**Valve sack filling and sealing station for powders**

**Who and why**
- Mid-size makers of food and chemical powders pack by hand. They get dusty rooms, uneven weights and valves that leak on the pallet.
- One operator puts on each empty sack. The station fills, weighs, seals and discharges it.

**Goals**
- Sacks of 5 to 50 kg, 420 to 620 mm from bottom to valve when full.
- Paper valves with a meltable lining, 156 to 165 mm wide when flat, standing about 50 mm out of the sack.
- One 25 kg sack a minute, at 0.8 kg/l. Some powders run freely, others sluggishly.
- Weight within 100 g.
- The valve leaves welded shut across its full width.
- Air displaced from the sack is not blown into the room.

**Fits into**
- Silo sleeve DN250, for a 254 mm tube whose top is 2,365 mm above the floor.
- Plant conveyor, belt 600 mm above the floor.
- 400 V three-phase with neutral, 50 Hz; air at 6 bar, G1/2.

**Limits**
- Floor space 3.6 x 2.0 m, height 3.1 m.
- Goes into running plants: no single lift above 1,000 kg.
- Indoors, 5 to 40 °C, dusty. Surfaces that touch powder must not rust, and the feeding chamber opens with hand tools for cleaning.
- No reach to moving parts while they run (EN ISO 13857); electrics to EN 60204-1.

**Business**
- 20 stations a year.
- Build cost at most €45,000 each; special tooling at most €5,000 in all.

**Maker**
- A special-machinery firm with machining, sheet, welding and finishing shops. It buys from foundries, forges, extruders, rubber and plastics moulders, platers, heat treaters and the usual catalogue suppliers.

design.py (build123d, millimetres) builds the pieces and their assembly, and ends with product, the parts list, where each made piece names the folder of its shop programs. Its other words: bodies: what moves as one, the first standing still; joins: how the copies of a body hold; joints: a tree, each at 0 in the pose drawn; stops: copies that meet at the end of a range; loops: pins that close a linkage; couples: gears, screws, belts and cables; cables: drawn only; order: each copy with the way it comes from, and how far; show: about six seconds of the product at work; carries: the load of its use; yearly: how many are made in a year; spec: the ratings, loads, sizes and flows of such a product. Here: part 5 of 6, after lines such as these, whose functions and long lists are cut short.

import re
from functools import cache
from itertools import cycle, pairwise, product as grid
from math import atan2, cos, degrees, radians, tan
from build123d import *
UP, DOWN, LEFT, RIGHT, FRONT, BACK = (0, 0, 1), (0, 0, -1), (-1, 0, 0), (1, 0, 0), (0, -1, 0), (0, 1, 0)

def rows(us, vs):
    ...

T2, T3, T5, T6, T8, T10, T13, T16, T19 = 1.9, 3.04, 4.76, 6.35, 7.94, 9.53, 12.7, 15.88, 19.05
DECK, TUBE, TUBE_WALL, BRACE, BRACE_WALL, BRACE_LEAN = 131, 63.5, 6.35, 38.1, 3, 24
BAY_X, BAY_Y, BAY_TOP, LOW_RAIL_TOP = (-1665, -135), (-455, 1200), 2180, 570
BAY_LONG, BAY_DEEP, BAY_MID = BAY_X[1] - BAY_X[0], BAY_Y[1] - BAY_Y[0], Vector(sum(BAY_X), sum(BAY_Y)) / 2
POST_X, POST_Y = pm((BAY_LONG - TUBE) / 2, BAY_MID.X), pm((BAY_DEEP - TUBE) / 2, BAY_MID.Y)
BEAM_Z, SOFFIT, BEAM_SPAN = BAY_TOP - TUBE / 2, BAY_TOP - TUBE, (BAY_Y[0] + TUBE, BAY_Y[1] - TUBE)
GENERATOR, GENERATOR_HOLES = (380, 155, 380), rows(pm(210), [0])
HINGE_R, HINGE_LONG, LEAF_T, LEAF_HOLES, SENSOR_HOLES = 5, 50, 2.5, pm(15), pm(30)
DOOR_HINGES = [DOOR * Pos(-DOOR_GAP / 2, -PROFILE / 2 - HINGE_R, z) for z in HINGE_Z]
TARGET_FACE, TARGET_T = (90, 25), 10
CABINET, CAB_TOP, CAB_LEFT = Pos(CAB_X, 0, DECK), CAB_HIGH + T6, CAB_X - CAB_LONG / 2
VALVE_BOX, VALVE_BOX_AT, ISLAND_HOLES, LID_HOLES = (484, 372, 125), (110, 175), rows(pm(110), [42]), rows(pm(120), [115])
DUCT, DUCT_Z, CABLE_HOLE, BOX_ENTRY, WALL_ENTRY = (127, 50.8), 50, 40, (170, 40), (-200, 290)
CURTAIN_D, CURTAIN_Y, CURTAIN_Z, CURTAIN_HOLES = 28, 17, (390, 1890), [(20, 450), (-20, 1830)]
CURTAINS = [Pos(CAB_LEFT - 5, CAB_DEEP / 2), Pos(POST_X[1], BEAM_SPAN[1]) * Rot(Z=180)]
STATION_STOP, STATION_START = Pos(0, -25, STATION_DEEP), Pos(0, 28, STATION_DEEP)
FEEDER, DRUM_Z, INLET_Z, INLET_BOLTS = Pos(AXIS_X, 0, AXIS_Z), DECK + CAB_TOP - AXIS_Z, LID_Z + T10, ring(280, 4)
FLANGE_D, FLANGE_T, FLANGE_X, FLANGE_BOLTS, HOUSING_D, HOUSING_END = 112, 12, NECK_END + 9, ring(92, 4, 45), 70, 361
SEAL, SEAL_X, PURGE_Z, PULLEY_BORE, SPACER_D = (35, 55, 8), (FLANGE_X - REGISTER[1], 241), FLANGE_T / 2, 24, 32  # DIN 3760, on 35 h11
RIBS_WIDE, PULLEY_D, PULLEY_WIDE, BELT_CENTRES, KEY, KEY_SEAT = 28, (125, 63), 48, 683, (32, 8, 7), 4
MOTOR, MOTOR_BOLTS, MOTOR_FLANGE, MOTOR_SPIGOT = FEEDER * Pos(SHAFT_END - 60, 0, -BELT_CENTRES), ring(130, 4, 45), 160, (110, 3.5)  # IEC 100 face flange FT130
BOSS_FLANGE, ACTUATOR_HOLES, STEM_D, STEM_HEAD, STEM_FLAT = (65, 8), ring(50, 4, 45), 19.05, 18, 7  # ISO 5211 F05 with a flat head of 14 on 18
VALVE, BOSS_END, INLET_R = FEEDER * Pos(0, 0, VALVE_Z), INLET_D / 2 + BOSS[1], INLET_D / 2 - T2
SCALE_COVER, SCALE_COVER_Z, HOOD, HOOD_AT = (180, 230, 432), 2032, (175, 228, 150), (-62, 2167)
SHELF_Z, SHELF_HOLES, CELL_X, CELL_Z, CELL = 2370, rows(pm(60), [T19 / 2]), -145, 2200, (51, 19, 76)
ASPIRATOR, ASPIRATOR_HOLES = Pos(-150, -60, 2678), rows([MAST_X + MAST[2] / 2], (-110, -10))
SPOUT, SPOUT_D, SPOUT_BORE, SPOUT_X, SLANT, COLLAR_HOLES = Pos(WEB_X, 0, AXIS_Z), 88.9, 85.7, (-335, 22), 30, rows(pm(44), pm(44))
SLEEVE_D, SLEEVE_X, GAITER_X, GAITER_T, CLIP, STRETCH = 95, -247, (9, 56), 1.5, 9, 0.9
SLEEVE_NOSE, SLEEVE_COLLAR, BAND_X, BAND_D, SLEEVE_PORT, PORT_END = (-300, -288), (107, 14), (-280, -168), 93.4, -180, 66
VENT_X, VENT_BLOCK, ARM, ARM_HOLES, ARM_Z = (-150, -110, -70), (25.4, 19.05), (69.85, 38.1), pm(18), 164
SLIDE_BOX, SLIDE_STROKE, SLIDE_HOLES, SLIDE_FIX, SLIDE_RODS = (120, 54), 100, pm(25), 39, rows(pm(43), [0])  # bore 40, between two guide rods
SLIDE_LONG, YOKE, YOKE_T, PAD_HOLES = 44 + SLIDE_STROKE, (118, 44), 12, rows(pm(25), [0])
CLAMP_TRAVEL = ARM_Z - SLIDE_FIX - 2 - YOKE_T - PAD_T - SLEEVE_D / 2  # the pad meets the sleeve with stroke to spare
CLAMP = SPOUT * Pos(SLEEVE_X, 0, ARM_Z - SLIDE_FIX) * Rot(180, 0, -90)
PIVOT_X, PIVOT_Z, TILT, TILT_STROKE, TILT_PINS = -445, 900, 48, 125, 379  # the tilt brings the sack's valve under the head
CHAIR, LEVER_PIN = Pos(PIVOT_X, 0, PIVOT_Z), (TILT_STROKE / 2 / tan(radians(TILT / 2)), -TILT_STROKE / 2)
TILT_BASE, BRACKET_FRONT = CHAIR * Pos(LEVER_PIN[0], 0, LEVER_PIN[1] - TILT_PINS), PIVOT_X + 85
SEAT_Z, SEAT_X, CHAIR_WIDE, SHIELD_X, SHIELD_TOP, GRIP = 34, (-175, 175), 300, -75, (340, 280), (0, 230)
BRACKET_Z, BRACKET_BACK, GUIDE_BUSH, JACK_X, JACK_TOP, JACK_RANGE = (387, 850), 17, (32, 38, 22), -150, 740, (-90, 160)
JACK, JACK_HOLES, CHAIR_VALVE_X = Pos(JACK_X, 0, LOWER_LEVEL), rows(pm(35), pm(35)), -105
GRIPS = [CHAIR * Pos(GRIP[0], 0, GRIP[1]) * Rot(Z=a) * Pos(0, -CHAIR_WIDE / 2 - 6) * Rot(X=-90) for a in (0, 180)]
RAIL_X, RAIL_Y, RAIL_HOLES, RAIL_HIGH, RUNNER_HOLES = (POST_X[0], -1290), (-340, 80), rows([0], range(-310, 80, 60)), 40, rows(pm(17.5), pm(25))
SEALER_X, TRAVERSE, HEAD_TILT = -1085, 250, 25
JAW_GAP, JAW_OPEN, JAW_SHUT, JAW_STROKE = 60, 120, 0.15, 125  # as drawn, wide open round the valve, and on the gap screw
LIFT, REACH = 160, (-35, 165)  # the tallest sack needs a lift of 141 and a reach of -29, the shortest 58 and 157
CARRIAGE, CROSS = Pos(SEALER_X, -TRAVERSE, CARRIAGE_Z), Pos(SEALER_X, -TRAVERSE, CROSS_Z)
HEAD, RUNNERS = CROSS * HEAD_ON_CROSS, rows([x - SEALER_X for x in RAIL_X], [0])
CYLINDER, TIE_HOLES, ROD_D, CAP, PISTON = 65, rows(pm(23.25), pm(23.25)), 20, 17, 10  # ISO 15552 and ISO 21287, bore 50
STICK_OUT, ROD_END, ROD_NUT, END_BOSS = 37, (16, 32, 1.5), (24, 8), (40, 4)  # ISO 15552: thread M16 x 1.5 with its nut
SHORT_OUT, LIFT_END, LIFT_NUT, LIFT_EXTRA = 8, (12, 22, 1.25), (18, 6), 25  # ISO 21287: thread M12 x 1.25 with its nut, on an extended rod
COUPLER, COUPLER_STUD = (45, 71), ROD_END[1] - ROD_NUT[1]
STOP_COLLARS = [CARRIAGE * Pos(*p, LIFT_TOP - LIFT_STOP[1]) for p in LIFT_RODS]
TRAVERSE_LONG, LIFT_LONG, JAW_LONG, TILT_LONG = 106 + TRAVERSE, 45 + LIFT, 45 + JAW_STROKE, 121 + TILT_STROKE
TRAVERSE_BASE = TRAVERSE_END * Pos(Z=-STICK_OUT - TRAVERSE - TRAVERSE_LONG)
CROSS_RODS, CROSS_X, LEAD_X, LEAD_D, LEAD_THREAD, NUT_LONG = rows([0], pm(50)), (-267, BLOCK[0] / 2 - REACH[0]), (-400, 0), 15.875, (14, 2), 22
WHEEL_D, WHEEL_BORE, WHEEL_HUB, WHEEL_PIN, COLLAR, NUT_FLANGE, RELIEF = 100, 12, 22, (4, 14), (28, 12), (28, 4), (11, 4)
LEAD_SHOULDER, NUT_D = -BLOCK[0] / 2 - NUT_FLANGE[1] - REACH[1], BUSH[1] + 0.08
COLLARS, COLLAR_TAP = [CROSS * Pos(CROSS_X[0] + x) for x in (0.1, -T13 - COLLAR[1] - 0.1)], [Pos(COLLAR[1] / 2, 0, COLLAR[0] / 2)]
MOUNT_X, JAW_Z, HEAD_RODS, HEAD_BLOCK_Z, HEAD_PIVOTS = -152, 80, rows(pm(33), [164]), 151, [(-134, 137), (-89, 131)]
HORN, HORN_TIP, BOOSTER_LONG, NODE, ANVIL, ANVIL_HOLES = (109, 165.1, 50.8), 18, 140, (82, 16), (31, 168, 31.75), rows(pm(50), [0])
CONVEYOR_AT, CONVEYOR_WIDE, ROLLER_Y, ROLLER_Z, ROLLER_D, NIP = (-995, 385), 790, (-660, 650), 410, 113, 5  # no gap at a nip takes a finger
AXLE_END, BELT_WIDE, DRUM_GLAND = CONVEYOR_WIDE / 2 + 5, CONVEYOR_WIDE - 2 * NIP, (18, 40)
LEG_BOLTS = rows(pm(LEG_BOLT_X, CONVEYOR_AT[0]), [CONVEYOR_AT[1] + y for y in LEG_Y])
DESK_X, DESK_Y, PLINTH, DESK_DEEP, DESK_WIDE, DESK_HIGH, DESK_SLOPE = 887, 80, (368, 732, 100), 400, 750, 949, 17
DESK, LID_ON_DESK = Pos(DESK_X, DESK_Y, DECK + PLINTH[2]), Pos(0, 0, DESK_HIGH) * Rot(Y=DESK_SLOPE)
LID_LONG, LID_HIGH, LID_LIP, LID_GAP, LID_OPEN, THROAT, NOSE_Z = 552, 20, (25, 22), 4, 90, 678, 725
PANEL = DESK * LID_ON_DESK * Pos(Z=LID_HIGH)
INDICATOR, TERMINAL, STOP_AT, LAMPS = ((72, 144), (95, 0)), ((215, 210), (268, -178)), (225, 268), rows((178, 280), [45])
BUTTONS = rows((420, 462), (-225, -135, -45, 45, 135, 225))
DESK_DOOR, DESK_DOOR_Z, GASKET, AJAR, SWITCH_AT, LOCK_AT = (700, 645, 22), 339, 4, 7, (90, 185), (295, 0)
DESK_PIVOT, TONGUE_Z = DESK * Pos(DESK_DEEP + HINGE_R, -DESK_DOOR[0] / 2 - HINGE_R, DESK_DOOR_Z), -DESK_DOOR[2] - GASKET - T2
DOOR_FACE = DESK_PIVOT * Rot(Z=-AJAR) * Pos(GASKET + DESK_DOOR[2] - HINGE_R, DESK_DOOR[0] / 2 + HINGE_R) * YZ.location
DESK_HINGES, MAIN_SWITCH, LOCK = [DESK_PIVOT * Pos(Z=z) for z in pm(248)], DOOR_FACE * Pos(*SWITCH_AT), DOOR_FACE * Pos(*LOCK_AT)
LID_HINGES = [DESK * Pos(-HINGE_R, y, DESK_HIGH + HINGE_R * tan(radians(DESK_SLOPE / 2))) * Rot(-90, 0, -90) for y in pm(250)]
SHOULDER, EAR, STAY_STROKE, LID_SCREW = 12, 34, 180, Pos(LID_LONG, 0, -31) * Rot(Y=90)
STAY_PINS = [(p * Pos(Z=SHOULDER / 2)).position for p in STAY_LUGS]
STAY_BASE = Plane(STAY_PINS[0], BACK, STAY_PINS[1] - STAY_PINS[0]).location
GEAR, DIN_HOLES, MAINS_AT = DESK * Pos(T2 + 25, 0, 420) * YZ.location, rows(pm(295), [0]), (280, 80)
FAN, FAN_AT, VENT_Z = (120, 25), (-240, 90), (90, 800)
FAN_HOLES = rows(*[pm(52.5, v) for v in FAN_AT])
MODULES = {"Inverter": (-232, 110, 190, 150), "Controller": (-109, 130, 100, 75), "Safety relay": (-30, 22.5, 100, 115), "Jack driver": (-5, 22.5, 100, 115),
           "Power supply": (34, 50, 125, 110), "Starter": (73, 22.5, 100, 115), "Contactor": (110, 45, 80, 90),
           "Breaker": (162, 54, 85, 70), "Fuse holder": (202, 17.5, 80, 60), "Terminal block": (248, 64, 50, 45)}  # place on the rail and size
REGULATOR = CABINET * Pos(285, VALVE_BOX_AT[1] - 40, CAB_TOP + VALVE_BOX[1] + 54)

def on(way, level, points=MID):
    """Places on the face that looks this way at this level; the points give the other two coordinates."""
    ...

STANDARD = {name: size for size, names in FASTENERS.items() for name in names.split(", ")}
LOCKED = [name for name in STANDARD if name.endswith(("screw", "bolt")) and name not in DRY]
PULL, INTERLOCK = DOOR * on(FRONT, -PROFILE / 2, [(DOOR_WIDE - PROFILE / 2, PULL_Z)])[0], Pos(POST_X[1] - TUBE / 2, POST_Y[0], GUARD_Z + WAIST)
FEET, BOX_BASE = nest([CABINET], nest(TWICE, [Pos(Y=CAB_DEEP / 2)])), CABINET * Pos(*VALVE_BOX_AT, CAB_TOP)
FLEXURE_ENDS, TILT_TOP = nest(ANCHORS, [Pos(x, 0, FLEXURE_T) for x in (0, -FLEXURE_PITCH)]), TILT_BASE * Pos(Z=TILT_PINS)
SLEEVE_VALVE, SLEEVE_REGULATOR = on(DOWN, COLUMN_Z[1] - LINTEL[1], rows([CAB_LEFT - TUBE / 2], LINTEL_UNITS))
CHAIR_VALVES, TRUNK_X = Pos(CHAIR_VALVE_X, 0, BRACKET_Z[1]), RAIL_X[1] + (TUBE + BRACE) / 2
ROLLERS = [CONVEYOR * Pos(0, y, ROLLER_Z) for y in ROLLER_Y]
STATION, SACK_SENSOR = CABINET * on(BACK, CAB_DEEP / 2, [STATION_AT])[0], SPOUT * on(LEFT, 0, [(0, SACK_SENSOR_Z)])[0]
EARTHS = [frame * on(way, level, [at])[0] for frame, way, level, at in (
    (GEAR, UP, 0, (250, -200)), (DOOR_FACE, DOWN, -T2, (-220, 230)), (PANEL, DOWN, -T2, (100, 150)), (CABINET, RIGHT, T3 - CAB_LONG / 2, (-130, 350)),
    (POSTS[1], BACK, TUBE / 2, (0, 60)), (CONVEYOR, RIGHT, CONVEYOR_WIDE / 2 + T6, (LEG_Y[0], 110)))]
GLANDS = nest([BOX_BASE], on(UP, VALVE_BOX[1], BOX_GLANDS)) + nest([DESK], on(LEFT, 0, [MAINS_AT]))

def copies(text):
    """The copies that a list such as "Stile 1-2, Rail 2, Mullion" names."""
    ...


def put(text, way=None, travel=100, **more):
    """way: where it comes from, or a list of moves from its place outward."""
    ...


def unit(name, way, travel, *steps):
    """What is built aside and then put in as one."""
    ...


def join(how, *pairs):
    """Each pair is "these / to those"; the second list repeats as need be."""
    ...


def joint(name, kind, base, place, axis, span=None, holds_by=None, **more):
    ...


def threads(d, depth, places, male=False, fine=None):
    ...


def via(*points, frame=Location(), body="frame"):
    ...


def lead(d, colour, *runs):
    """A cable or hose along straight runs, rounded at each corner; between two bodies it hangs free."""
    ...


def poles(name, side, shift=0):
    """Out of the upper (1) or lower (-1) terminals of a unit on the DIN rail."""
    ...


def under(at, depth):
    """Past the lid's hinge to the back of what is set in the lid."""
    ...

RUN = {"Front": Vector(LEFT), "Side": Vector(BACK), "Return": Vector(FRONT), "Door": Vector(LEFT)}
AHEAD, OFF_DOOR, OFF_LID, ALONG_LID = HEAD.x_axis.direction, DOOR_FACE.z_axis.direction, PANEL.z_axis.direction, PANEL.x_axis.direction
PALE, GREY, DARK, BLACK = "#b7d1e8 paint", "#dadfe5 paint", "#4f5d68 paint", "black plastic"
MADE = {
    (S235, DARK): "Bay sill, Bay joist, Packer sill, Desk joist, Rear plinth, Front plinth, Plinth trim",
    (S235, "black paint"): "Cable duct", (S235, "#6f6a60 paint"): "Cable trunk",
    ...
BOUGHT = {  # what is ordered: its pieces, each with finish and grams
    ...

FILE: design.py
    "grooved clevis pin 16 x 37": {"Clevis pin": ("zinc steel", 75)}, "grooved clevis pin 16 x 75": {"Base pin": ("zinc steel", 135)},
    "DIN6799 12": {"E clip": ("steel", 3)},
    "profile rail guide 25 x 420": {"Rail": ("steel", 1350), "Runner": ("steel", 650)},
    "clamping collar 1 1/4 in": {"Lift stop": ("zinc steel", 130)},
    "set collar 5/8 in": {"Shaft collar": ("zinc steel", 40)},
    "spoked handwheel 100 with handle": {"Handwheel": (BLACK, 130)}, "spring pin ISO 8752 4 x 24": {"Wheel pin": ("blackened steel", 1.5)},
    "ultrasonic converter with booster, 20 kHz": {"Converter": ("aluminium", 2200)},
    "ultrasonic generator 20 kHz, 230 V 2000 W, with start and safe stop inputs and metal-contact cut-out": {"Generator": ("#b4bac2 paint", 12000)},
    "crowned conveyor roller 113 x 780": {"Idler roller": ("zinc steel", 7000), "Idler axle": ("steel", 3100)},
    "crowned drum motor 113 x 780, 400 V 250 W": {"Drive roller": ("zinc steel", 14000), "Drum motor": ("steel", 3100)},
    "large washer 10.5 x 36 x 3": {"Axle washer": ("zinc steel", 22)},
    "conveyor belt 780 wide, rubber, with a pinned splice": {"Conveyor belt": ("#8f9c7e rubber", 7800)},
    "DIN rail 35 x 7.5": {"DIN rail": ("zinc steel", 200)},
    "frequency inverter 400 V for 2.2 kW, with safe torque off": {"Inverter": ("dark grey plastic", 1500)},
    "programmable controller 24 V": {"Controller": ("dark grey plastic", 450)},
    "configurable safety relay 24 V, four inputs and four outputs": {"Safety relay": ("yellow plastic", 200)},
    "reversing DC motor driver 24 V 10 A": {"Jack driver": ("grey plastic", 150)},
    "power supply 400 V to 24 V, 10 A": {"Power supply": ("aluminium", 800)},
    "contactor 400 V 18 A, four poles, coil 24 V": {"Contactor": ("grey plastic", 350)}, "solid-state starter 400 V 2 A": {"Starter": ("grey plastic", 220)},
    "circuit breaker, three poles, 16 A": {"Breaker": ("white plastic", 350)},
    "fuse holder with a 10 A fuse for the 24 V lines": {"Fuse holder": ("white plastic", 70)},
    "terminal blocks 4 mm2": {"Terminal block": ("grey plastic", 150)},
    "rotary main switch 400 V 25 A": {"Main switch": (BLACK, 150), "Switch knob": (BLACK, 30)},
    "quarter-turn cam lock": {"Lock": (BLACK, 40), "Lock insert": ("blackened steel", 40)},

    "emergency stop switch 22 mm": {"Stop switch": ("yellow plastic", 50), "Stop button": ("#e8432a plastic", 20)},
    "weight display 144 x 72, 24 V": {"Weight display": ("#77737f plastic", 350)},
    "operator panel with keypad, 24 V": {"Operator panel": ("#8c8c86 plastic", 1100)},
    "pilot lamp 22 mm, 24 V": {"Pilot lamp": ("grey plastic", 30)},
    **{f"push button 22 mm, {c.lower()}": {f"{c} button": (f"{c.lower()} plastic", 40)} for c in ("Green", "Black", "White", "Red")}}
MORE = {
    "Flexure": {"flexible": True}, "Circlip": {"flexible": True, "material": "spring steel"},
    **dict.fromkeys(("Gaiter", "Grommet", "Desk grommet"), {"material": "rubber EPDM"}),
    **dict.fromkeys(("Cover nut", "Trim nut", "Plinth nut"), {"set": True}), "Lid seal": {"material": "foam"},
    "Shaft seal": {"material": "rubber NBR"}, "Drive belt": {"material": "rubber CR"}, "Conveyor belt": {"material": "rubber NBR"},
    **{name: {"material": "aluminium 5052-H32"} for name in next(iter(BOUGHT.values()))}}
THREADS = {
    "Eye bolt": (10, 17, on(UP, 0), True), "Vent elbow": (10, 8, on(UP, 0), True), "Converter": (12, 15, on(LEFT, -HORN[0]), True),
    "Motor": (8, 16, on(RIGHT, 0, MOTOR_BOLTS)), "Load cell": (12, 19, on(UP, CELL[2] / 2) + on(DOWN, -CELL[2] / 2)),
    "Screw pulley": (6, 12, on(FRONT, -24, [(7 - PULLEY_WIDE, 0)])), "Motor pulley": (6, 12, on(FRONT, -26, [(7 - PULLEY_WIDE, 0)])),
    "Guided rod": (6, YOKE_T, on(UP, 2 + YOKE_T, PAD_HOLES)), "Runner": (6, 8, on(DOWN, -RAIL_HIGH, RUNNER_HOLES)),
    "Transmitter": (5, 9, on(DOWN, 0, rows(SENSOR_HOLES, [0]))), "Valve actuator": (6, 10, on(DOWN, 0, ACTUATOR_HOLES)),
    **{name: (d, 1.3 * d, on(UP, -T3 - 2)) for name, d in (("Cover nut", 5), ("Trim nut", 6), ("Plinth nut", 8))},
    "Earth stud": (6, 9, on(UP, 12), True), "Stay screw": (6, 11, on(UP, 0), True), "Lift cylinder": (8, 16, on(UP, 0, TIE_HOLES)),
    "Traverse cylinder": (8, 16, on(DOWN, -TRAVERSE_LONG, TIE_HOLES)), "Jaw cylinder": (8, 16, on(DOWN, -JAW_LONG, TIE_HOLES)),
    "Conduit gland": (40, 12, on(UP, 0), True), "Conduit nut": (40, 6, on(DOWN, 0)), "Cable gland": (20, 12, on(UP, 0), True), "Gland nut": (20, 6, on(DOWN, 0)),
    "Ring nut": (22, 6, on(DOWN, 0)), "Lock insert": (5, 12, on(DOWN, TONGUE_Z - 4)), "Shaft collar": (6, 6, COLLAR_TAP), "Air inlet": (20.955, 16, on(RIGHT, 92)),
    **dict.fromkeys(("Main switch", "Lock", "Stop switch"), (22, 26, on(UP, 0), True)),
    **dict.fromkeys(("Pilot lamp", "Green button", "Black button", "White button", "Red button"), (22, 12, on(UP, 0), True)),
    "Idler axle": (10, 26, on(LEFT, -AXLE_END) + on(RIGHT, AXLE_END)), "Drum motor": (10, 26, on(LEFT, -AXLE_END)),
    "Stop station": (22, 12, [STATION_START]), "Purge fitting": (5, 5, on(UP, 0), True),
    "Fan": (5, FAN[1], on(LEFT, T2, FAN_HOLES)),  # its screws form these threads themselves
    "Lead screw": (14, -LEAD_SHOULDER - RELIEF[1], on(RIGHT, LEAD_X[1]), True), "Lead nut": (14, NUT_LONG, on(DOWN, 0)),
    **{name: (d, long, on(UP, long), True, fine) for name, (d, long, fine) in (("Lift piston", LIFT_END), ("Traverse rod", ROD_END))},
    "Lift nut": (LIFT_END[0], LIFT_NUT[1], on(DOWN, 0), False, LIFT_END[2]), "Rod nut": (ROD_END[0], ROD_NUT[1], on(DOWN, 0)),
    "Rod coupler": (*ROD_END[:2], on(DOWN, -COUPLER[1])), **dict.fromkeys(("Jack rod", "Jaw piston"), (10, 20, on(UP, 0)))}
PIECES = {name: {"folder": re.sub("[ -]", "_", name.lower()), "material": material, "finish": finish}
          for (material, finish), names in MADE.items() for name in names.split(", ")}
PIECES |= {name: {"bought": item, "finish": finish, "grams": grams} for item, parts in BOUGHT.items() for name, (finish, grams) in parts.items()}
PIECES |= {name: {"bought": size + " with thread lock" * (name in LOCKED), "finish": "stainless steel"} for name, size in STANDARD.items()}
PIECES |= {name: PIECES[name] | {"threads": threads(*spec)} for name, spec in THREADS.items()}
PIECES["Rod coupler"]["threads"] += threads(ROD_END[0], COUPLER_STUD, on(UP, COUPLER_STUD), True)
UNSCREWED = 14 * 360
ALL_POSTS = "Corner post, Door post, Handle post, Rear post"
ON_LID = "Weight display, Operator panel, Pilot lamp 1-2, Green button 1-2, Black button 1-6, White button 1-2, Red button 1-2"
WHOLE_LID = f"Desk lid, Lid tab, Moving leaf 3-4, Ring nut 3-17, Stop switch, Lid ear, Earth stud 3, Earth nut 3, {ON_LID}"
STOPS = {  # each joint's ends, and the pair that meets there
    "clamp": {0: "Clamp pad, Sleeve", CLAMP_TRAVEL: "Guided rod 1, Guided cylinder 1"},
    "bracket": dict.fromkeys(JACK_RANGE, "Jack rod, Jack"),
    "front grip": dict.fromkeys((0, SLIDE_STROKE), "Guided rod 2, Guided cylinder 2"),
    "rear grip": dict.fromkeys((0, SLIDE_STROKE), "Guided rod 3, Guided cylinder 3"),
    "tilt rod": dict.fromkeys((0, TILT_STROKE), "Tilt rod, Tilt cylinder"),
    "carriage": dict.fromkeys((0, TRAVERSE), "Traverse rod, Traverse cylinder"),
    "lift": {0: "Lift piston, Lift cylinder", LIFT: "Lift stop 2, Lift buffer 2"},
    "front stop": {0: "Lift stop 1, Rod cap 1", LIFT: "Lift stop 1, Lift buffer 1"},
    "lift stop": {0: "Lift stop 2, Rod cap 2", LIFT: "Lift stop 2, Lift buffer 2"},
    "reach": {REACH[0]: "Hanger plate, Slide block", REACH[1]: "Lead screw, Lead nut"},
    "jaw": {JAW_GAP - JAW_OPEN: "Jaw piston, Jaw cylinder", JAW_GAP - JAW_SHUT: "Gap screw, Jaw cylinder"},  # the screw keeps the anvil off the horn
    "door": {0: "Lock stile, Door post"}, "desk door": {-AJAR: "Desk door, Door gasket"}, "desk lid": {0: "Desk lid, Desk side 1", LID_OPEN: "Stay rod, Lid stay"},
    "stop button": dict.fromkeys((0, 5), "Stop button, Stop switch"), "station button": dict.fromkeys((0, 5), "Station button, Stop station")}


def slide(name, base, place, axis, holds_by="load"):
    """A slide between its two stops; the load that holds a cylinder is its air."""
    return joint(name, "slide", base, place, axis, list(STOPS[name]), holds_by)


DUCT_WAY = via((DESK_DEEP / 2, -DESK_Y, 250), (DESK_DEEP / 2, -DESK_Y, -DUCT_Z), (-240, -DESK_Y, -DUCT_Z), frame=DESK)
RISER = via((*BOX_ENTRY, -1150), (*BOX_ENTRY, 130), frame=BOX_BASE)
ISLAND = via((0, 55, 75), (0, 55, 130), frame=BOX_BASE)
BOX_SIDE = ISLAND + via((-150, BOX_ENTRY[1], VALVE_BOX[1] / 2), (-290, BOX_ENTRY[1], VALVE_BOX[1] / 2), frame=BOX_BASE)
BOX_TOP = DUCT_WAY + RISER + via((0, 0, -80), (0, 0, 95), frame=GLANDS[1])
WALL_WAY = via((-250, *WALL_ENTRY), (-400, *WALL_ENTRY), frame=CABINET)
CONDUIT = via((0, 0, -12), (0, 0, 170), (-90, 30, 290), (-520, 820, 440), frame=GLANDS[0])
ROOF_WAY = via((0, 0, -120), frame=GLANDS[0]) + CONDUIT + via((-300, POST_Y[1], BAY_TOP + 10))
TRUNK_WAY = via((TRUNK_X, 900, BEAM_Z), (TRUNK_X, 500, BEAM_Z), (TRUNK_X, 160, BEAM_Z), (TRUNK_X, 135, BEAM_Z), (TRUNK_X + 80, 135, BEAM_Z))
TO_SEALER = ROOF_WAY + via((TRUNK_X, POST_Y[1], BAY_TOP + 10)) + TRUNK_WAY
TO_HEAD = via((TRUNK_X + 80, 135, BEAM_Z - 60)) + via((120, 90, -10), (120, 90, 90), frame=CROSS, body="reach")
TO_DOOR = via((-200, 60, 200), (-30, 55, 200), (-30, 55, 40), frame=DESK_PIVOT) + via((-270, -260, -40), (-270, 185, -40), frame=DOOR_FACE, body="desk door")
TO_LID = (via((30, -300, 780), (30, -300, DESK_HIGH - 40), (30, -140, DESK_HIGH - 40), frame=DESK)
          + via((40, 200, -50), (40, 60, -50), (40, 60, -110), frame=PANEL, body="desk lid"))
OFF_RAIL, FLOOR_WAY = via((200, -130, 190), (0, 150, 190), frame=GEAR), DUCT_WAY + WALL_WAY + via((-20, -210, DECK + 7))
TO_CHAIR = (WALL_WAY + via((-30, -230, 310), (-150, -230, 205), (-380, -150, 205), (-380, 170, 205), (CHAIR_VALVE_X, 170, 230))
            + via((0, 170, -60), (0, 170, 100), (0, 24, 100), frame=CHAIR_VALVES, body="bracket"))
CABLES = [
    lead(34, "black", CONDUIT),
    lead(12, "#1f4e94", BOX_SIDE, via((-460, 55, 15), (-250, 25, 30), (-90, 0, 5), frame=REGULATOR)),
    # tapped ahead of the dump valve, for sleeve and clamp; at 1.2 bar the clamp closes with 150 N, which a hand bears
    lead(12, "#1f4e94", via((-90, 0, -20), (-240, 10, 10), (-430, 30, 5), (-610, 15, -10), frame=REGULATOR), via((48, -60, 28), (0, -50, 28), (0, -24, 28), frame=SLEEVE_REGULATOR)),
    lead(6, "grey", poles("Safety relay", -1, -6), BOX_TOP, via((-150, 0, 54), (-85, 0, 54), frame=REGULATOR)),
    lead(10, "#1f4e94", ISLAND, RISER[::-1], TO_CHAIR),
    lead(10, "black", via((120, 30, -24), (130, 35, -70), (185, 45, -100), (250, 100, -150), (390, 100, -225), (395, 100, -350), (330, 100, -420), frame=CROSS, body="reach"),
         via((-14, 100, JAW_Z), (-14, CYLINDER / 2, JAW_Z), frame=HEAD, body="reach")),
    *[lead(8, "black", via((-30, 10 * side, 30), (-110, 170 * side, 20), (PIVOT_X - CHAIR_VALVE_X - 60, 170 * side, 55), frame=CHAIR_VALVES, body="bracket"),
           via(*bow, (100, 220 * side, GRIP[1]), (GRIP[0] + SLIDE_BOX[0] / 2, 220 * side, GRIP[1]), frame=CHAIR, body="chair"))
      for side, bow in ((-1, [(100, -200, 100)]), (1, [(100, 170, 40), (175, 160, 45), (195, 110, 130), (170, 165, 215)]))],

    # Air
    lead(8, "black", via((-30, 0, 40), (-110, 60, 40), frame=CHAIR_VALVES, body="bracket"), via((70, 90, 0), (-55, 90, 0), frame=TILT_BASE, body="bracket"),
         via((0, 90, 170), (0, 37.5, 170), frame=TILT_BASE, body="tilt cylinder")),
    lead(8, "black", BOX_SIDE, via((70, BOSS_END + 45, -90), (70, BOSS_END + 45, 0), (36, BOSS_END + 45, 0), frame=VALVE)),
    lead(6, "black", BOX_SIDE, via((90, 104, 110), (FLANGE_X + PURGE_Z, 100, 110), (FLANGE_X + PURGE_Z, 100, 0), (FLANGE_X + PURGE_Z, FLANGE_D / 2 + 18, 0), frame=FEEDER)),
    lead(8, "black", via((-18, 0, 22), frame=SLEEVE_VALVE), via((62, -110, 230), (62, 115, 230), (-20, 115, ARM_Z), (SLEEVE_X, 115, ARM_Z), (SLEEVE_X, SLIDE_BOX[0] / 2, ARM_Z), frame=SPOUT)),
    lead(8, "black", via((0, 24, 22), frame=SLEEVE_REGULATOR), via((0, -24, 22), frame=SLEEVE_VALVE)),
    lead(6, "black", via((0, 24, 22), (0, 45, 22), frame=SLEEVE_VALVE),
         via((40, -100, 0), (-100, -PORT_END - 5, 0), (SLEEVE_PORT + 15, -PORT_END - 5, 0), frame=SPOUT)),
    lead(8, "black", BOX_SIDE, via((60, 160, 1680), (-45, 140, 1670)), via((105, 200, -120), (40, 60, -40), (40, 30, 20), frame=ASPIRATOR)),
    *[lead(10, "black", via((x, 24, 96), (x, 90, 96), (50, 130, 96), frame=SPOUT), via((95, 190, -50), (0, 50, -50), frame=ASPIRATOR)) for x in VENT_X],
    lead(8, "black", ISLAND, TO_SEALER, via((70, 0, 320), (CYLINDER / 2, 0, 320), frame=TRAVERSE_BASE)),

    lead(8, "black", ISLAND, TO_SEALER, via((-70, 90, 100), (-70, 0, 100), (-CYLINDER / 2, 0, 100), frame=CARRIAGE, body="carriage")),
    lead(8, "black", ISLAND, TO_SEALER, TO_HEAD, via((115, 30, 70), (115, 30, 24), frame=CROSS, body="reach")),
    # Mains
    lead(12, "grey", via((-60, 720, -224), (-60, 420, -224), (-60, 420, MAINS_AT[1]), (-70, *MAINS_AT), (80, *MAINS_AT), frame=DESK), poles("Terminal block", -1, 25)[::-1]),
    *[lead(4, "green", poles("Terminal block", -1, -20), way, via((5, 0, 40), (5, 0, 3), frame=stud, body=body)) for stud, (way, body) in zip(EARTHS, (
        ([], "frame"), (OFF_RAIL + TO_DOOR, "desk door"), (OFF_RAIL + TO_LID, "desk lid"), (DUCT_WAY, "frame"),
        (FLOOR_WAY + via((POST_X[1], -260, DECK + 7)), "frame"), (FLOOR_WAY, "frame")))],
    *[lead(9, "black", poles(name, 1), via((0, 130, 170), frame=GEAR), TO_DOOR, via((x, 0, -100), (x, 0, -26), frame=MAIN_SWITCH, body="desk door")) for name, x in (("Terminal block", 10), ("Breaker", -10))],
    *[lead(9, "black", poles(a, side), poles(b, side)[::-1])
      for a, side, b in (("Breaker", -1, "Contactor"), ("Breaker", -1, "Power supply"), ("Contactor", 1, "Starter"))],
    # inverter and generator stay on the mains; the safety relay halts them through their safe inputs
    lead(9, "black", poles("Breaker", -1, -15), via((MODULES["Breaker"][0], -130, 170), (MODULES["Inverter"][0], 130, 170), frame=GEAR), poles("Inverter", 1)[::-1]),
    lead(12, "grey", poles("Inverter", -1), DUCT_WAY, via((-105, -115, -600), (-105, -115, -55), frame=MOTOR)),
    lead(10, "grey", poles("Starter", -1), FLOOR_WAY, via((AXLE_END + 110, 0, 7 - ROLLER_Z), (AXLE_END + 110, 0, 0), (AXLE_END + DRUM_GLAND[1], 0, 0), frame=ROLLERS[1])),
    lead(10, "grey", poles("Breaker", -1, 15), DUCT_WAY, RISER, ROOF_WAY, via((BAY_MID.X + GENERATOR[0] / 2, 1100, 2200))),
    lead(8, "black", via((BAY_MID.X - GENERATOR[0] / 2, 1060, BEAM_Z)), TRUNK_WAY, TO_HEAD, via((-219, 90, 230), (-219, 90, 100), (-219, 10, 100), (-219, 10, 50), (-284, 0, 50), (-284, 0, 33), frame=HEAD, body="reach")),
    # 24 V and signals
    *[lead(6, "grey", poles(a, 1, -6), poles(b, 1, 6)[::-1]) for a, b in (
        ("Power supply", "Fuse holder"), *[("Controller", name) for name in ("Inverter", "Starter", "Jack driver")],
        *[("Safety relay", name) for name in ("Contactor", "Inverter", "Jack driver", "Controller")])],
    *[lead(6, "grey", poles("Fuse holder", -1), poles(name, -1, 6)[::-1]) for name in ("Controller", "Safety relay", "Contactor")],
    lead(8, "black", poles("Contactor", 1, -15), poles("Jack driver", 1)[::-1]),
    lead(6, "grey", poles("Fuse holder", -1), via((70, *FAN_AT), (T2 + FAN[1], *FAN_AT), frame=DESK)),
    lead(6, "grey", poles("Safety relay", 1), under((STOP_AT[0] + 10, STOP_AT[1]), 26)),
    lead(6, "grey", poles("Safety relay", -1), FLOOR_WAY, via((-12, 110, -825), (-12, 0, -800), (-12, 0, -TARGET_FACE[1] / 2), frame=INTERLOCK)),
    lead(6, "grey", poles("Safety relay", -1), FLOOR_WAY, via((-42, CURTAIN_Y, DECK + 7), (0, CURTAIN_Y, 200), (0, CURTAIN_Y, CURTAIN_Z[0]), frame=CURTAINS[0])),
    lead(6, "grey", poles("Safety relay", -1), DUCT_WAY, RISER, ROOF_WAY, via((100, 40, BAY_TOP + 10), (0, CURTAIN_Y, 2020), (0, CURTAIN_Y, CURTAIN_Z[1]), frame=CURTAINS[1])),
    *[lead(6, "grey", poles(name, -1), DUCT_WAY, via((x, 850, -70), (x, 0, -70), (x, 0, 0), frame=STATION)) for name, x in (("Safety relay", -4), ("Controller", 4))],
    lead(6, "grey", poles("Controller", -1, 30), DUCT_WAY, WALL_WAY, via((15, -172, 520), (15, -172, 1300)), via((-130, 0, 15), (-10, 0, 15), frame=SACK_SENSOR)),
    *[lead(6, "grey", poles(name, -1, shift), DUCT_WAY, RISER, ROOF_WAY, via((BAY_MID.X + GENERATOR[0] / 2, 1070, z)))
      for name, shift, z in (("Controller", 10, 2230), ("Safety relay", 0, 2215))],
    *[lead(6, "grey", poles("Controller", 1), under(at, depth)) for depth, group in ((55, (INDICATOR[1], TERMINAL[1])), (45, LAMPS + BUTTONS)) for at in group],
    lead(10, "grey", poles("Controller", -1), DUCT_WAY, RISER, ISLAND[::-1]),
    lead(8, "black", poles("Jack driver", -1), DUCT_WAY, WALL_WAY, via((120, -200, 15), (0, -200, 15), (0, -30, 15), frame=JACK)),
    lead(6, "grey", poles("Controller", -1, 40), DUCT_WAY, WALL_WAY, via((15, -165, 520), (15, -165, 1300), (-45, -165, 1400), (-45, -165, 1960), (-45, -45, 1965)),
         via((-45, -45, HOOD_AT[1]), (CELL_X, -70, HOOD_AT[1]), (CELL_X, -170, HOOD_AT[1]), (HOOD_AT[0] - 48, -170, HOOD_AT[1]))),
    lead(6, "grey", via((CELL_X - 15, -CELL[1] / 2, CELL_Z), (CELL_X - 10, -70, HOOD_AT[1]), (CELL_X - 10, -210, HOOD_AT[1]), (HOOD_AT[0] - 48, -210, HOOD_AT[1]))),
    lead(6, "grey", poles("Controller", -1, 50), BOX_TOP, via((-140, 30, -30), (-66, 0, -70), frame=REGULATOR)),
    lead(6, "grey", poles("Controller", -1, -50), DUCT_WAY, RISER, BOX_SIDE[1:], via((45, -240, 70), (0, 0, 70), (0, 0, 40), frame=SLEEVE_VALVE)),
    lead(6, "grey", poles("Controller", -1, -20), DUCT_WAY, RISER, TO_SEALER, TO_HEAD, via((128, 30, 70), (128, 30, 24), frame=CROSS, body="reach")),
    lead(6, "grey", poles("Controller", -1, -40), DUCT_WAY, TO_CHAIR)]

product = {
    "name": "Valve sack filling and sealing station",
    "yearly": 20,
    "pieces": {name: piece | MORE.get(name, {}) for name, piece in PIECES.items()},
    # the weighed frame sinks a few tenths on its flexures and cell, but is counted with what stands still
    "bodies": {"frame": ["Bay sill-1"]} | {name: copies(text) for name, text in {
        "screw": "Feed screw, Screw core, Screw cap, Drive shaft, Inner ring 1-2, Inner spacer, Pulley spacer, Screw pulley, Key 1, Set screw 1, Axle washer 1, Axle bolt 1",
        "motor": "Motor shaft, Motor pulley, Key 2, Set screw 2",
        "inlet": "Valve stem, Stem bush, Valve disc, Valve lip, Lip ring, Lip screw 1-6, Disc screw 1-4, Actuator hub",
        "clamp": "Guided rod 1, Clamp pad",
        "bracket": "Bracket cheek 1-2, Bracket floor, Bracket deck, Tilt lug, Guide bush 1-4, Jack rod, Deck screw, Pivot pin, Pivot screw 1-2, Base pin, E clip 1, "
                   "Chair valves, Solenoid screw 5-6",
        "chair": "Chair hub, Plain bush 1-2, Chair lever, Chair seat, Chair shield, Grip shelf 1-2, Guided cylinder 2-3, Grip screw 1-4, Clevis pin, E clip 2",
        "tilt cylinder": "Tilt cylinder", "tilt rod": "Tilt rod",
        "front grip": "Guided rod 2, Grip pad 1, Grip facing 1, Pad screw 1-2", "rear grip": "Guided rod 3, Grip pad 2, Grip facing 2, Pad screw 3-4",
        "carriage": "Carriage plate, Runner 1-2, Runner screw 1-8, Stand screw 1-16, Drive post, Rod coupler, Rod nut, Traverse rod, Lift guide 1-2, Lift bush 1-4, "
                    "Lift buffer 1-2, Lift cylinder",
        "front stop": "Lift stop 1", "lift stop": "Lift stop 2",
        "lift": "Lift plate, Lift piston, Lift nut, Lift rod 1-2, Rod screw 1-2, Rod cap 1-2, Cap screw 1-2, Slide block, Block screw 1-4, Plain bush 3-6, Lead nut",
        "reach": "Cross rod 1-2, End plate, Cross screw 1-4, Hanger plate, Hanger cheek 1-2, Hanger shelf, Solenoid valve 2, Solenoid screw 3-4, Head block, "
                 "Head screw 1-4, Plain bush 7-10, Stack plate, Mount screw 1-6, Converter, Node clamp, Node screw 1-4, Horn, Stack cover, Stack screw 1-4, Jaw cylinder",
        "handwheel": "Lead screw, Shaft collar 1-2, Grub screw 1-2, Handwheel, Wheel pin",
        "jaw": "Anvil plate, Jaw rod 1-2, Jaw piston, Jaw screw 1-3, Anvil, Anvil screw 1-2, Gap screw, Stop nut 5",
        "conveyor": "Drive roller", "idler": "Idler roller",
        "door": "Hinge stile, Lock stile, Door rail 1-2, Lock rail, Door panel, Door pane, Corner connector 13-16, Tie screw 11-12, Door leaf 1-2, Hinge screw 5-8, Door pull, "
                "Handle screw 1-2, Door target, Interlock screw 3-4",
        "desk door": "Desk door, Moving leaf 1-2, Main switch, Lock, Ring nut 1-2, Earth stud 2, Earth nut 2",
        "main switch": "Switch knob", "lock": "Lock insert, Lock tongue, Tongue screw",
        "desk lid": f"{WHOLE_LID}, Stay screw 2",
        "lid stay": "Lid stay", "stay rod": "Stay rod", "lid screw": "Lid screw", "stop button": "Stop button", "station button": "Station button"}.items()},
    "joins": [
        *join("weld",  # MIG on steel, TIG on aluminium and stainless, with 309L filler where stainless meets steel
              "Bay joist 1-3 / Bay sill 1", "Bay joist 1-3 / Bay sill 2", "Packer sill 1-2 / Bay joist 3", "Desk joist 1-2 / Packer sill 1", "Desk joist 1-2 / Packer sill 2",
              "Bay skirt 1-3 / Left deck", "Bay skirt 1-2, End skirt 1, Step skirt / Right deck", "Packer skirt 1-2, End skirt 2 / Packer deck",
              f"Foot plate 1-4, Gusset 1-4 / {ALL_POSTS}", "Corner post, Door post, Rail beam 1-2, Gusset 1-2, Beam cap 1-2, Eye pad 1-2, Cable cleat 1-2 / Front beam",
              "Handle post, Rear post, Rail beam 1-2, Gusset 3-4, Beam cap 3-4, Eye pad 3-4 / Rear beam", "Corner post, Handle post, Brace 1-2 / Low rail", "Brace 1-2 / Rail beam 1",
              "Cylinder bracket, Gusset 5, Cable trunk / Rail beam 2", "Gusset 5 / Cylinder bracket",
              "Left wall, Right wall, Top plate, Motor plate, Cabinet foot 1, Ledge 1, Sack tray, Tray stay 1-2 / Back wall", "Tray stay 1-2 / Sack tray",
              "Left wall, Right wall, Top plate, Cabinet foot 2, Ledge 2 / Front wall", "Left wall, Right wall, Guard cleat, Drum, Neck flange, Column post 1-2 / Top plate",
              "Foot rib 1-3 / Cabinet foot 1", "Foot rib 4-6 / Cabinet foot 2", "Motor stay, Anchor lug 6 / Motor plate", "Motor stay, Column post 1-2, Anchor lug 3-5 / Left wall",
              "Motor stay / Right wall", "Slot guard, Slot guard / Front wall, Column post 1",
              "Trough end 1-2 / Trough", "Neck, Barrel / Trough end 1-2", "Neck flange / Neck", "Trough, Trough end 1-2, Drum / Drum lid", "Drum plate / Drum",
              "Beam cap 5-6, Lintel, Lintel / Column post 1-2", "Mast face, Mast plate / Lintel", "Mast rim, Cell shelf / Mast plate", "Mast rim, Cell shelf, Anchor lug 1-2 / Mast face",
              "Guard end, Guard fork / Belt guard", "Scale roof, Transmitter hood / Scale cover", "Feed screw, Screw core / Drive shaft", "Feed screw, Screw cap / Screw core",
              "Inlet flange, Valve boss, Stem pin / Inlet tube", "Top yoke, Middle yoke / Weighed plate", "Spout collar, Vent block / Spout",
              "Bracket cheek 1-2, Tilt lug / Bracket floor", "Bracket cheek 1-2 / Bracket deck", "Chair hub, Chair seat / Chair lever", "Chair seat, Grip shelf 1-2 / Chair shield",
              "Hanger cheek 1-2, Hanger shelf / Hanger plate", "Hanger cheek 1-2 / Hanger shelf",
              "Conveyor bed, Leg tie 1-3, Anchor lug 8 / Conveyor side 1", "Conveyor bed, Leg tie 1-3, Anchor lug 7, Sack guide, Guide post 1-2 / Conveyor side 2",
              "Guide post 1-2, Guide rib 1-2 / Sack guide",
              "Cable duct / Rear plinth", "Desk side 1-2, Gear plate, Fixed leaf 3-4 / Desk back", "Desk side 1-2, Desk back, Lid lug, Fixed leaf 1-2 / Desk front",
              "Moving leaf 1-2 / Desk door", "Moving leaf 3-4, Lid ear, Lid tab / Desk lid", "Stay lug / Desk side 2",
              "Earth stud 1-6 / Gear plate, Desk door, Desk lid, Left wall, Door post, Conveyor side 1"),
        *join("crimp", "Cover nut 1-6 / Front wall", "Cover nut 7-12 / Right wall", "Cover nut 13-18 / Valve box", "Cover nut 19-20 / Mast rim", "Cover nut 21-22 / Gear plate",
              "Cover nut 23-25 / Back wall", "Trim nut 1-4 / Rear plinth, Front plinth", "Plinth nut 1-2 / Rear plinth", "Plinth nut 3-4 / Front plinth"),
        *join("rests", *[f"{name} panel / {name} rail 1" for name in RUN],  # the other three edges are captive in their slots, with play
              "Front pane, Side pane 1-2, Return pane, Door pane / Front waist rail, Side rail 3, Side rail 3, Return rail 3, Lock rail"),
        *join("magnet", "Filter mat 1-2 / Desk back"),
        *join("glue", "Bay sill 1-2 / Left deck", "Bay sill 1-2 / Right deck", "Packer sill 1-2 / Packer deck", "Clamp pad / Guided rod 1",  # elastic adhesives
              "Grip facing 1-2 / Grip pad 1-2", "Lift buffer 1-2 / Lift guide 1-2", "Door gasket / Desk front", "Desk side 1-2 / Lid seal"),
        *join("press", "Corner connector 1-16 / " + ", ".join(f"{name} rail {k}" for name in RUN for k in (1, 1, 2, 2)),
              "Corner connector 1-16 / Stile 1-2, Stile 2, Stile 1, Handle stile, Stile 3, Stile 3, Handle stile, Return stile 1-2, Return stile 2, Return stile 1, "
              "Hinge stile, Lock stile, Lock stile, Hinge stile",
              "Shaft seal 1-2 / Bearing housing", "Inner ring 1-2 / Drive shaft", "Boss bush 1-2 / Valve boss", "Stem bush / Valve stem",
              "Lift bush 1-4 / Lift guide 1-2",
              "Plain bush 1-2 / Chair hub", "Plain bush 3-6, Lead nut / Slide block", "Plain bush 7-10 / Head block", "Wheel pin / Lead screw",
              "Sleeve, Gaiter / Spout", "Gaiter / Barrel", "Hose barb / Sleeve"),
        *join("clamp", "Sleeve clip 1-2 / Sleeve", "Spout clip, Barrel clip / Gaiter"),
        *join("snap", ", ".join(MODULES) + " / DIN rail", "Weight display, Operator panel / Desk lid", "Guide bush 1-2 / Bracket floor", "Guide bush 3-4 / Bracket deck",
              "Grommet 1-4, Desk grommet / Left wall, Top plate, Valve box, Transmitter hood, Desk back")],

    "joints": [
        joint("motor", "hinge", "frame", MOTOR, RIGHT), joint("screw", "hinge", "frame", FEEDER, RIGHT),
        joint("inlet", "hinge", "frame", VALVE, BACK, (0, 90), "load"),  # air holds it against the stops in its actuator
        slide("clamp", "frame", CLAMP, UP), slide("bracket", "frame", JACK, UP, "Jack rod, Jack"),
        joint("chair", "hinge", "bracket", CHAIR, FRONT), joint("tilt cylinder", "hinge", "bracket", TILT_BASE, FRONT), slide("tilt rod", "tilt cylinder", TILT_TOP, UP),
        slide("front grip", "chair", GRIPS[0], BACK), slide("rear grip", "chair", GRIPS[1], FRONT),
        slide("carriage", "frame", CARRIAGE, BACK), slide("lift", "carriage", CROSS, DOWN, "Lift piston, Lift cylinder"),
        slide("front stop", "lift", STOP_COLLARS[0], DOWN, "Lift stop 1, Lift rod 1"), slide("lift stop", "lift", STOP_COLLARS[1], DOWN, "Lift stop 2, Lift rod 2"),
        slide("reach", "lift", CROSS, RIGHT, None), joint("handwheel", "hinge", "reach", CROSS, RIGHT, [360 * v / LEAD_THREAD[1] for v in REACH]),
        slide("jaw", "reach", HEAD, -AHEAD, "posed"),
        joint("conveyor", "hinge", "frame", ROLLERS[1], LEFT), joint("idler", "hinge", "frame", ROLLERS[0], LEFT),
        joint("door", "hinge", "frame", DOOR_HINGES[0], DOWN, (0, 170), "hand"),  # the magnet in the interlock keeps it shut
        joint("desk door", "hinge", "frame", DESK_HINGES[0], DOWN, (-AJAR, 110 - AJAR), "hand"),
        joint("lock", "hinge", "desk door", LOCK, OFF_DOOR, (0, 90), "Lock, Lock insert", after={"desk door": -AJAR}),
        joint("main switch", "hinge", "desk door", MAIN_SWITCH, -OFF_DOOR, (0, 90), "Main switch, Switch knob"),
        joint("desk lid", "hinge", "frame", LID_HINGES[0], FRONT, (0, LID_OPEN), "Stay rod, Lid stay", after={"lid screw": UNSCREWED}),
        joint("lid screw", "screw", "frame", PANEL * LID_SCREW, ALONG_LID, (0, UNSCREWED), pitch=1, comes_out=True),
        joint("lid stay", "hinge", "frame", STAY_BASE, FRONT), joint("stay rod", "slide", "lid stay", STAY_BASE, STAY_BASE.z_axis.direction),
        slide("stop button", "desk lid", PANEL * Pos(*STOP_AT), -OFF_LID, "Stop button, Stop switch"),
        slide("station button", "frame", STATION * STATION_STOP, FRONT, "Station button, Stop station")],
    "stops": [{"joint": name, "at": end, "between": copies(pair)} for name, ends in STOPS.items() for end, pair in ends.items()],
    "loops": [{"between": ["tilt rod", "chair"], "at": TILT_TOP.position, "axis": FRONT}, {"between": ["stay rod", "desk lid"], "at": STAY_PINS[1], "axis": FRONT}],
    "couples": [{"follows": "screw", "drive": "motor", "between": copies("Screw pulley, Motor pulley"), "belt": "Drive belt-1"},
                {"follows": "idler", "drive": "conveyor", "between": copies("Idler roller, Drive roller"), "belt": "Conveyor belt-1"},
                {"follows": "reach", "drive": "handwheel", "ratio": LEAD_THREAD[1] / 360, "between": copies("Lead nut, Lead screw")}],
    "cables": CABLES,
    # the drive belt is slipped over its pulleys with the motor raised, and the conveyor belt is pinned at its splice: "wound"
    # the desk's hinge leaves are welded on before coating and pinned last; its seals and gas spring go on with lid and door open
    "order": [
        put("Bay sill 1"), put("Bay joist 1-3", UP, 150), put("Bay sill 2", BACK), put("Packer sill 1-2", RIGHT), put("Desk joist 1-2", UP, 150),
        *unit("bay decking", UP, 200, put("Left deck"), put("Right deck", RIGHT), put("Bay skirt 1-2", DOWN), put("Bay skirt 3, End skirt 1, Step skirt", DOWN, 150)),
        *unit("packer decking", UP, 200, put("Packer deck"), put("Packer skirt 1-2", DOWN), put("End skirt 2", RIGHT)),
        *unit("cabinet", UP, 100,
              put("Back wall"), put("Left wall, Right wall, Motor plate", FRONT), put("Motor stay, Anchor lug 6", FRONT), put("Front wall", FRONT), put("Top plate", UP),
              put("Cabinet foot 1", BACK), put("Cabinet foot 2", FRONT), put("Foot rib 1-3, Ledge 1", BACK), put("Foot rib 4-6, Ledge 2", FRONT),
              put("Sack tray", BACK), put("Tray stay 1-2", BACK, 300), put("Drum, Guard cleat", UP), put("Drum plate", FRONT),
              *unit("chamber", UP, 200, put("Trough"), put("Trough end 1", RIGHT), put("Trough end 2", LEFT), put("Barrel", LEFT), put("Neck", RIGHT),
                    put("Neck flange", RIGHT), put("Drum lid", UP)),
              put("Column post 1-2, Anchor lug 3-5", LEFT), put("Beam cap 5-6", UP), put("Lintel", LEFT), put("Slot guard", FRONT), put("Mast plate", UP), put("Cell shelf, Mast rim", LEFT, 250),
              put("Mast face", LEFT, 250), put("Earth stud 4", RIGHT), put("Anchor lug 1-2", LEFT), put("Cover nut 23-25", BACK), put("Cover nut 1-6", FRONT), put("Cover nut 19-20", UP),
              put("Cover nut 7-12, Earth nut 4", RIGHT)),
        *[put(p, UP, 40) for p in ("Washer 9, Washer 11", "Washer 10, Washer 12", "Cabinet bolt 1, Cabinet bolt 3", "Cabinet bolt 2, Cabinet bolt 4")],
        *unit("overload stop", UP, 60, put("Overload stop"), put("Stop nut", DOWN, 40)),
        *unit("screw", RIGHT, 900,
              put("Drive shaft"), put("Screw core", LEFT), put("Screw cap", LEFT), put("Feed screw", LEFT, 900),
              *unit("bearings", RIGHT, 250, put("Bearing housing"), put("Outer ring 2, Inner ring 2", LEFT, 200), put("Bearing spacer, Inner spacer", LEFT, 200),
                    put("Outer ring 1, Inner ring 1", LEFT), put("Circlip", LEFT), put("Shaft seal 2", LEFT), put("Shaft seal 1", LEFT), put("Purge fitting", BACK)),
              put("Pulley spacer", RIGHT)),
        put("Housing screw 1-4", RIGHT, 40), put("Guard saddle", RIGHT), put("Guard screw 3-4", UP, 30), put("Grommet 1", LEFT, 30), put("Key 1", UP, 30), put("Screw pulley", RIGHT, 60),
        put("Axle washer 1", RIGHT, 40), put("Axle bolt 1", RIGHT, 40), put("Set screw 1", FRONT, 60),
        *unit("motor", [(-65, 0, 0), (0, -450, 0)], None, put("Motor, Motor shaft"), put("Motor ring", RIGHT), put("Key 2", UP, 30), put("Motor pulley", RIGHT, 60), put("Set screw 2", FRONT, 60)),
        put("Motor washer 1-4", RIGHT, 350), put("Motor screw 1-4", RIGHT, 350), put("Drive belt", in_place="wound"),
        *unit("take-up 1", [(0, 0, 60), (0, -400, 0)], None, put("Take-up screw 1"), put("Stop nut 2", DOWN)),
        *unit("belt guard", UP, 200, put("Belt guard"), put("Guard end", RIGHT), put("Guard fork", LEFT)), put("Guard screw 1-2", RIGHT),
        put("Front cover", FRONT), put("Cover screw 1-6", FRONT), put("End cover", RIGHT), put("Cover screw 7-12", RIGHT),
        put("Solenoid valve 1, Sleeve regulator", DOWN, 40), put("Solenoid screw 1-2, Solenoid screw 7-8", DOWN, 60),
        *unit("gaiter", LEFT, 450, put("Gaiter"), put("Spout clip", LEFT), put("Barrel clip", RIGHT)),
        *unit("weighed frame", LEFT, 550,
              put("Bracket floor"), put("Tilt lug", UP), put("Bracket cheek 1", FRONT), put("Bracket cheek 2", BACK), put("Bracket deck", UP),
              put("Guide bush 1-4", UP, 40), put("Tilt cylinder, Tilt rod", UP, 520), put("Base pin", FRONT, 80), put("E clip 1", LEFT),
              *unit("chair", UP, 200,
                    put("Chair lever"), put("Chair hub", FRONT, 160), put("Chair seat", UP), put("Chair shield", UP), put("Grip shelf 1", FRONT), put("Grip shelf 2", BACK),
                    put("Plain bush 1", FRONT), put("Plain bush 2", BACK), put("Pivot pin", FRONT, 300),
                    put("Guided cylinder 2, Guided rod 2", FRONT), put("Guided cylinder 3, Guided rod 3", BACK), put("Grip screw 1-4", UP),
                    put("Grip pad 1-2", UP, 250), put("Grip facing 1-2", UP, 250), put("Pad screw 1-2", BACK, 40), put("Pad screw 3-4", FRONT, 40)),
              put("Pivot screw 1", FRONT), put("Pivot screw 2", BACK), put("Clevis pin", FRONT, 60), put("E clip 2", LEFT),
              *unit("jack", DOWN, 1100, put("Bottom yoke"), put("Jack, Jack rod", UP), put("Jack screw 1-2", UP, 40), put("Jack screw 3-4", UP, 40),
                    put("Guide bar 1-2", UP), put("Bar screw 1-2", DOWN)),
              put("Deck screw, Chair valves", UP, 50), put("Solenoid screw 5-6", UP, 160),
              *unit("weighed plate", UP, 100, put("Weighed plate"), put("Middle yoke", DOWN), put("Top yoke", UP), put("Clamp arm, Sack sensor", LEFT),
                    put("Solenoid screw 9-10", LEFT), put("Arm screw 1-2", RIGHT)),
              put("Bar screw 3-4", UP, 50)),
        *unit("load cell", UP, 100, put("Load cell"), put("Cell rod 1", DOWN), put("Cell nut 4", DOWN, 200), put("Cell nut 1", DOWN)),
        put("Cell nut 2, Cell nut 5", LEFT), put("Cell rod 2", UP, 200), put("Cell nut 3", UP),
        put("Flexure 1-4", UP, 30), put("Clamp block 1-8", UP, 30), put("Flexure screw 1-8", UP, 40),
        *unit("spout", LEFT, 450, put("Spout"), put("Spout collar", RIGHT), put("Vent block", UP), put("Vent elbow 1-3", UP),
              *unit("sleeve", LEFT, 250, put("Sleeve"), put("Sleeve clip 1", LEFT), put("Sleeve clip 2", RIGHT), put("Hose barb", FRONT))),
        put("Collar screw 1-4", LEFT, 40),
        *unit("clamp", UP, 200, put("Guided cylinder 1, Guided rod 1"), put("Clamp pad", DOWN)), put("Clamp screw 1-2", LEFT),
        *unit("scale cover", LEFT, 250, put("Scale cover"), put("Scale roof", UP), put("Transmitter hood", FRONT), put("Transmitter", LEFT, 200),
              put("Transmitter screw 1-2", RIGHT), put("Grommet 4", BACK, 40)),
        put("Scale screw 1-2", LEFT), put("Aspirator, Filter head, Filter bowl", UP), put("Aspirator screw 1-2", UP),
        *unit("inlet", UP, 100, put("Inlet tube"), put("Inlet flange", DOWN), put("Valve boss", BACK), put("Stem pin", FRONT),
              *[put(p, BACK) for p in ("Boss bush 1", "Stem seal", "Boss bush 2")], *unit("stem", BACK, 320, put("Valve stem"), put("Stem bush", FRONT)),
              *unit("disc", DOWN, 250, put("Valve disc"), *[put(p, DOWN) for p in ("Valve lip", "Lip ring", "Lip screw 1-6")]),
              put("Disc screw 1-4", DOWN, 250), put("Valve actuator, Actuator hub", BACK), put("Inlet seal", DOWN, 30),
              *[put(f"Actuator screw {k + 1}", [(0, -18, 0), (5 * x, 0, 0)]) for k, (x, _) in enumerate(ACTUATOR_HOLES)]),
        *[put(f"Inlet bolt {k}", UP, 30) for k in (1, 2, 4)], put("Inlet bolt 3", [(0, 0, 30), (-62, 0, 0), (0, 400, 0)]),
        *unit("valve box", UP, 100, put("Valve box"), put("Cover nut 13-14", LEFT), put("Cover nut 15-16", RIGHT), put("Cover nut 17-18", UP)),
        put("Valve island", BACK, 150), put("Island screw 1-2, Grommet 2", UP, 40), put("Grommet 3", LEFT, 30),
        put("Conduit gland, Cable gland 1", UP), put("Conduit nut, Gland nut 1", DOWN, 30),
        put("Regulator, Air inlet, Pressure switch, Dump coil", UP, 200), put("Regulator screw 1-2", UP),
        put("Valve box lid", BACK), put("Box screw 1-2", LEFT, 30), put("Box screw 3-4", RIGHT),
        *unit("conveyor", UP, 100, put("Conveyor side 1"), put("Conveyor bed, Leg tie 1-3", LEFT), put("Conveyor side 2", LEFT),
              put("Guide post 1-2, Anchor lug 7", LEFT), put("Sack guide", UP), put("Guide rib 1-2", UP), put("Earth stud 6, Anchor lug 8", RIGHT), put("Earth nut 6", RIGHT),
              put("Idler roller, Idler axle", FRONT, 150), put("Drive roller, Drum motor", BACK, 150),
              put("Take-up block 1, Axle washer 2", LEFT), put("Take-up bolt 1, Axle bolt 2", LEFT), put("Take-up block 2", RIGHT), put("Take-up bolt 2", RIGHT),
              put("Conveyor belt", in_place="wound"), *[step for k in (2, 3) for step in unit(f"take-up {k}", BACK, 60, put(f"Take-up screw {k}"), put(f"Stop nut {k + 1}", FRONT))]),
        *[put(f"{name} {k + first}", UP, 40) for k in range(len(LEG_BOLTS)) for name, first in (("Washer", 13), ("Leg bolt", 1))],
        *unit("bay", UP, 30,
              put("Front beam"), put("Corner post, Door post", DOWN), put("Rail beam 1-2, Low rail", BACK), put("Rear beam", BACK), put("Handle post, Rear post", BACK),
              put("Brace 1-2, Eye pad 1, Eye pad 3", LEFT), put("Eye pad 2, Eye pad 4", RIGHT),
              put("Gusset 1-4, Foot plate 1-4", DOWN), put("Beam cap 1, Beam cap 3", LEFT), put("Beam cap 2, Beam cap 4, Cable trunk", RIGHT),
              put("Cylinder bracket, Cable cleat 1-2", UP), put("Gusset 5", UP), put("Eye bolt 1-4", UP), put("Earth stud 5", BACK), put("Earth nut 5", BACK)),
        put("Washer 1-8", UP, 40), put("Foot bolt 1-8", UP, 40), put("Generator", FRONT), put("Generator screw 1-2", FRONT), put("Door interlock", LEFT, 40), put("Interlock screw 1-2", LEFT, 40),
        put("Curtain receiver, Stop station, Station button", BACK), put("Curtain screw 1-2, Station screw 1-2, Green button 3", BACK),
        put("Curtain sender", FRONT), put("Curtain screw 3-4", FRONT),
        *unit("rails", DOWN, 100, put("Rail plate"), put("Rail 1, Runner 1", DOWN), put("Rail 2, Runner 2", DOWN), put("Rail screw 1, Rail screw 3-8, Rail screw 10-14", DOWN),
              put("Rail screw 2, Rail screw 9", DOWN, aside=dict.fromkeys(copies("Runner 1-2"), (0, TRAVERSE, 0))), put("Rail shim 1-4", UP)),
        put("Plate screw 1-4", DOWN),
        *unit("carriage", [(0, 0, -10), (430, 0, 0), (0, 0, 900)], None,
              put("Carriage plate"),
              *[step for k in (1, 2) for step in unit(f"guide {k}", UP, 100, put(f"Lift guide {k}"), put(f"Lift bush {k}", DOWN), put(f"Lift bush {k + 2}", UP),
                                                      put(f"Lift buffer {k}", UP))],
              *unit("lift cylinder", UP, 100, put("Lift cylinder, Lift piston"), put("Lift nut", DOWN)), put("Stand screw 1-12", DOWN),
              *unit("slide block", DOWN, 100, put("Slide block"), put("Plain bush 3-4, Lead nut", LEFT), put("Plain bush 5-6", RIGHT), put("Lift plate", UP),
                    put("Block screw 1-4", UP)),
              put("Lift rod 1-2", UP, 300), put("Rod screw 1-2", DOWN, 200), put("Lift stop 1-2", UP), put("Rod cap 1-2", UP), put("Cap screw 1-2", UP)),
        put("Runner screw 1-8", DOWN),
        *unit("traverse", [(0, -5, 0), (0, 0, 100)], None, put("Traverse cylinder, Traverse rod"), *[put(p, FRONT) for p in ("Rod nut", "Rod coupler", "Drive post")]),
        put("Bracket screw 1-4", BACK), put("Stand screw 13-16", DOWN, 30),
        *unit("hanger", RIGHT, 350, put("Hanger plate"), put("Hanger shelf", DOWN), put("Hanger cheek 1", FRONT), put("Hanger cheek 2", BACK), put("Cross rod 1-2", LEFT),
              put("Cross screw 3-4, Solenoid valve 2", RIGHT), put("Solenoid screw 3-4", RIGHT)),
        put("Lead screw", LEFT), put("Shaft collar 1", LEFT, 160), put("End plate", LEFT, 160), put("Cross screw 1-2, Shaft collar 2", LEFT, 160),
        put("Handwheel", LEFT), put("Wheel pin", UP, 30), put("Grub screw 1-2", UP, 15),
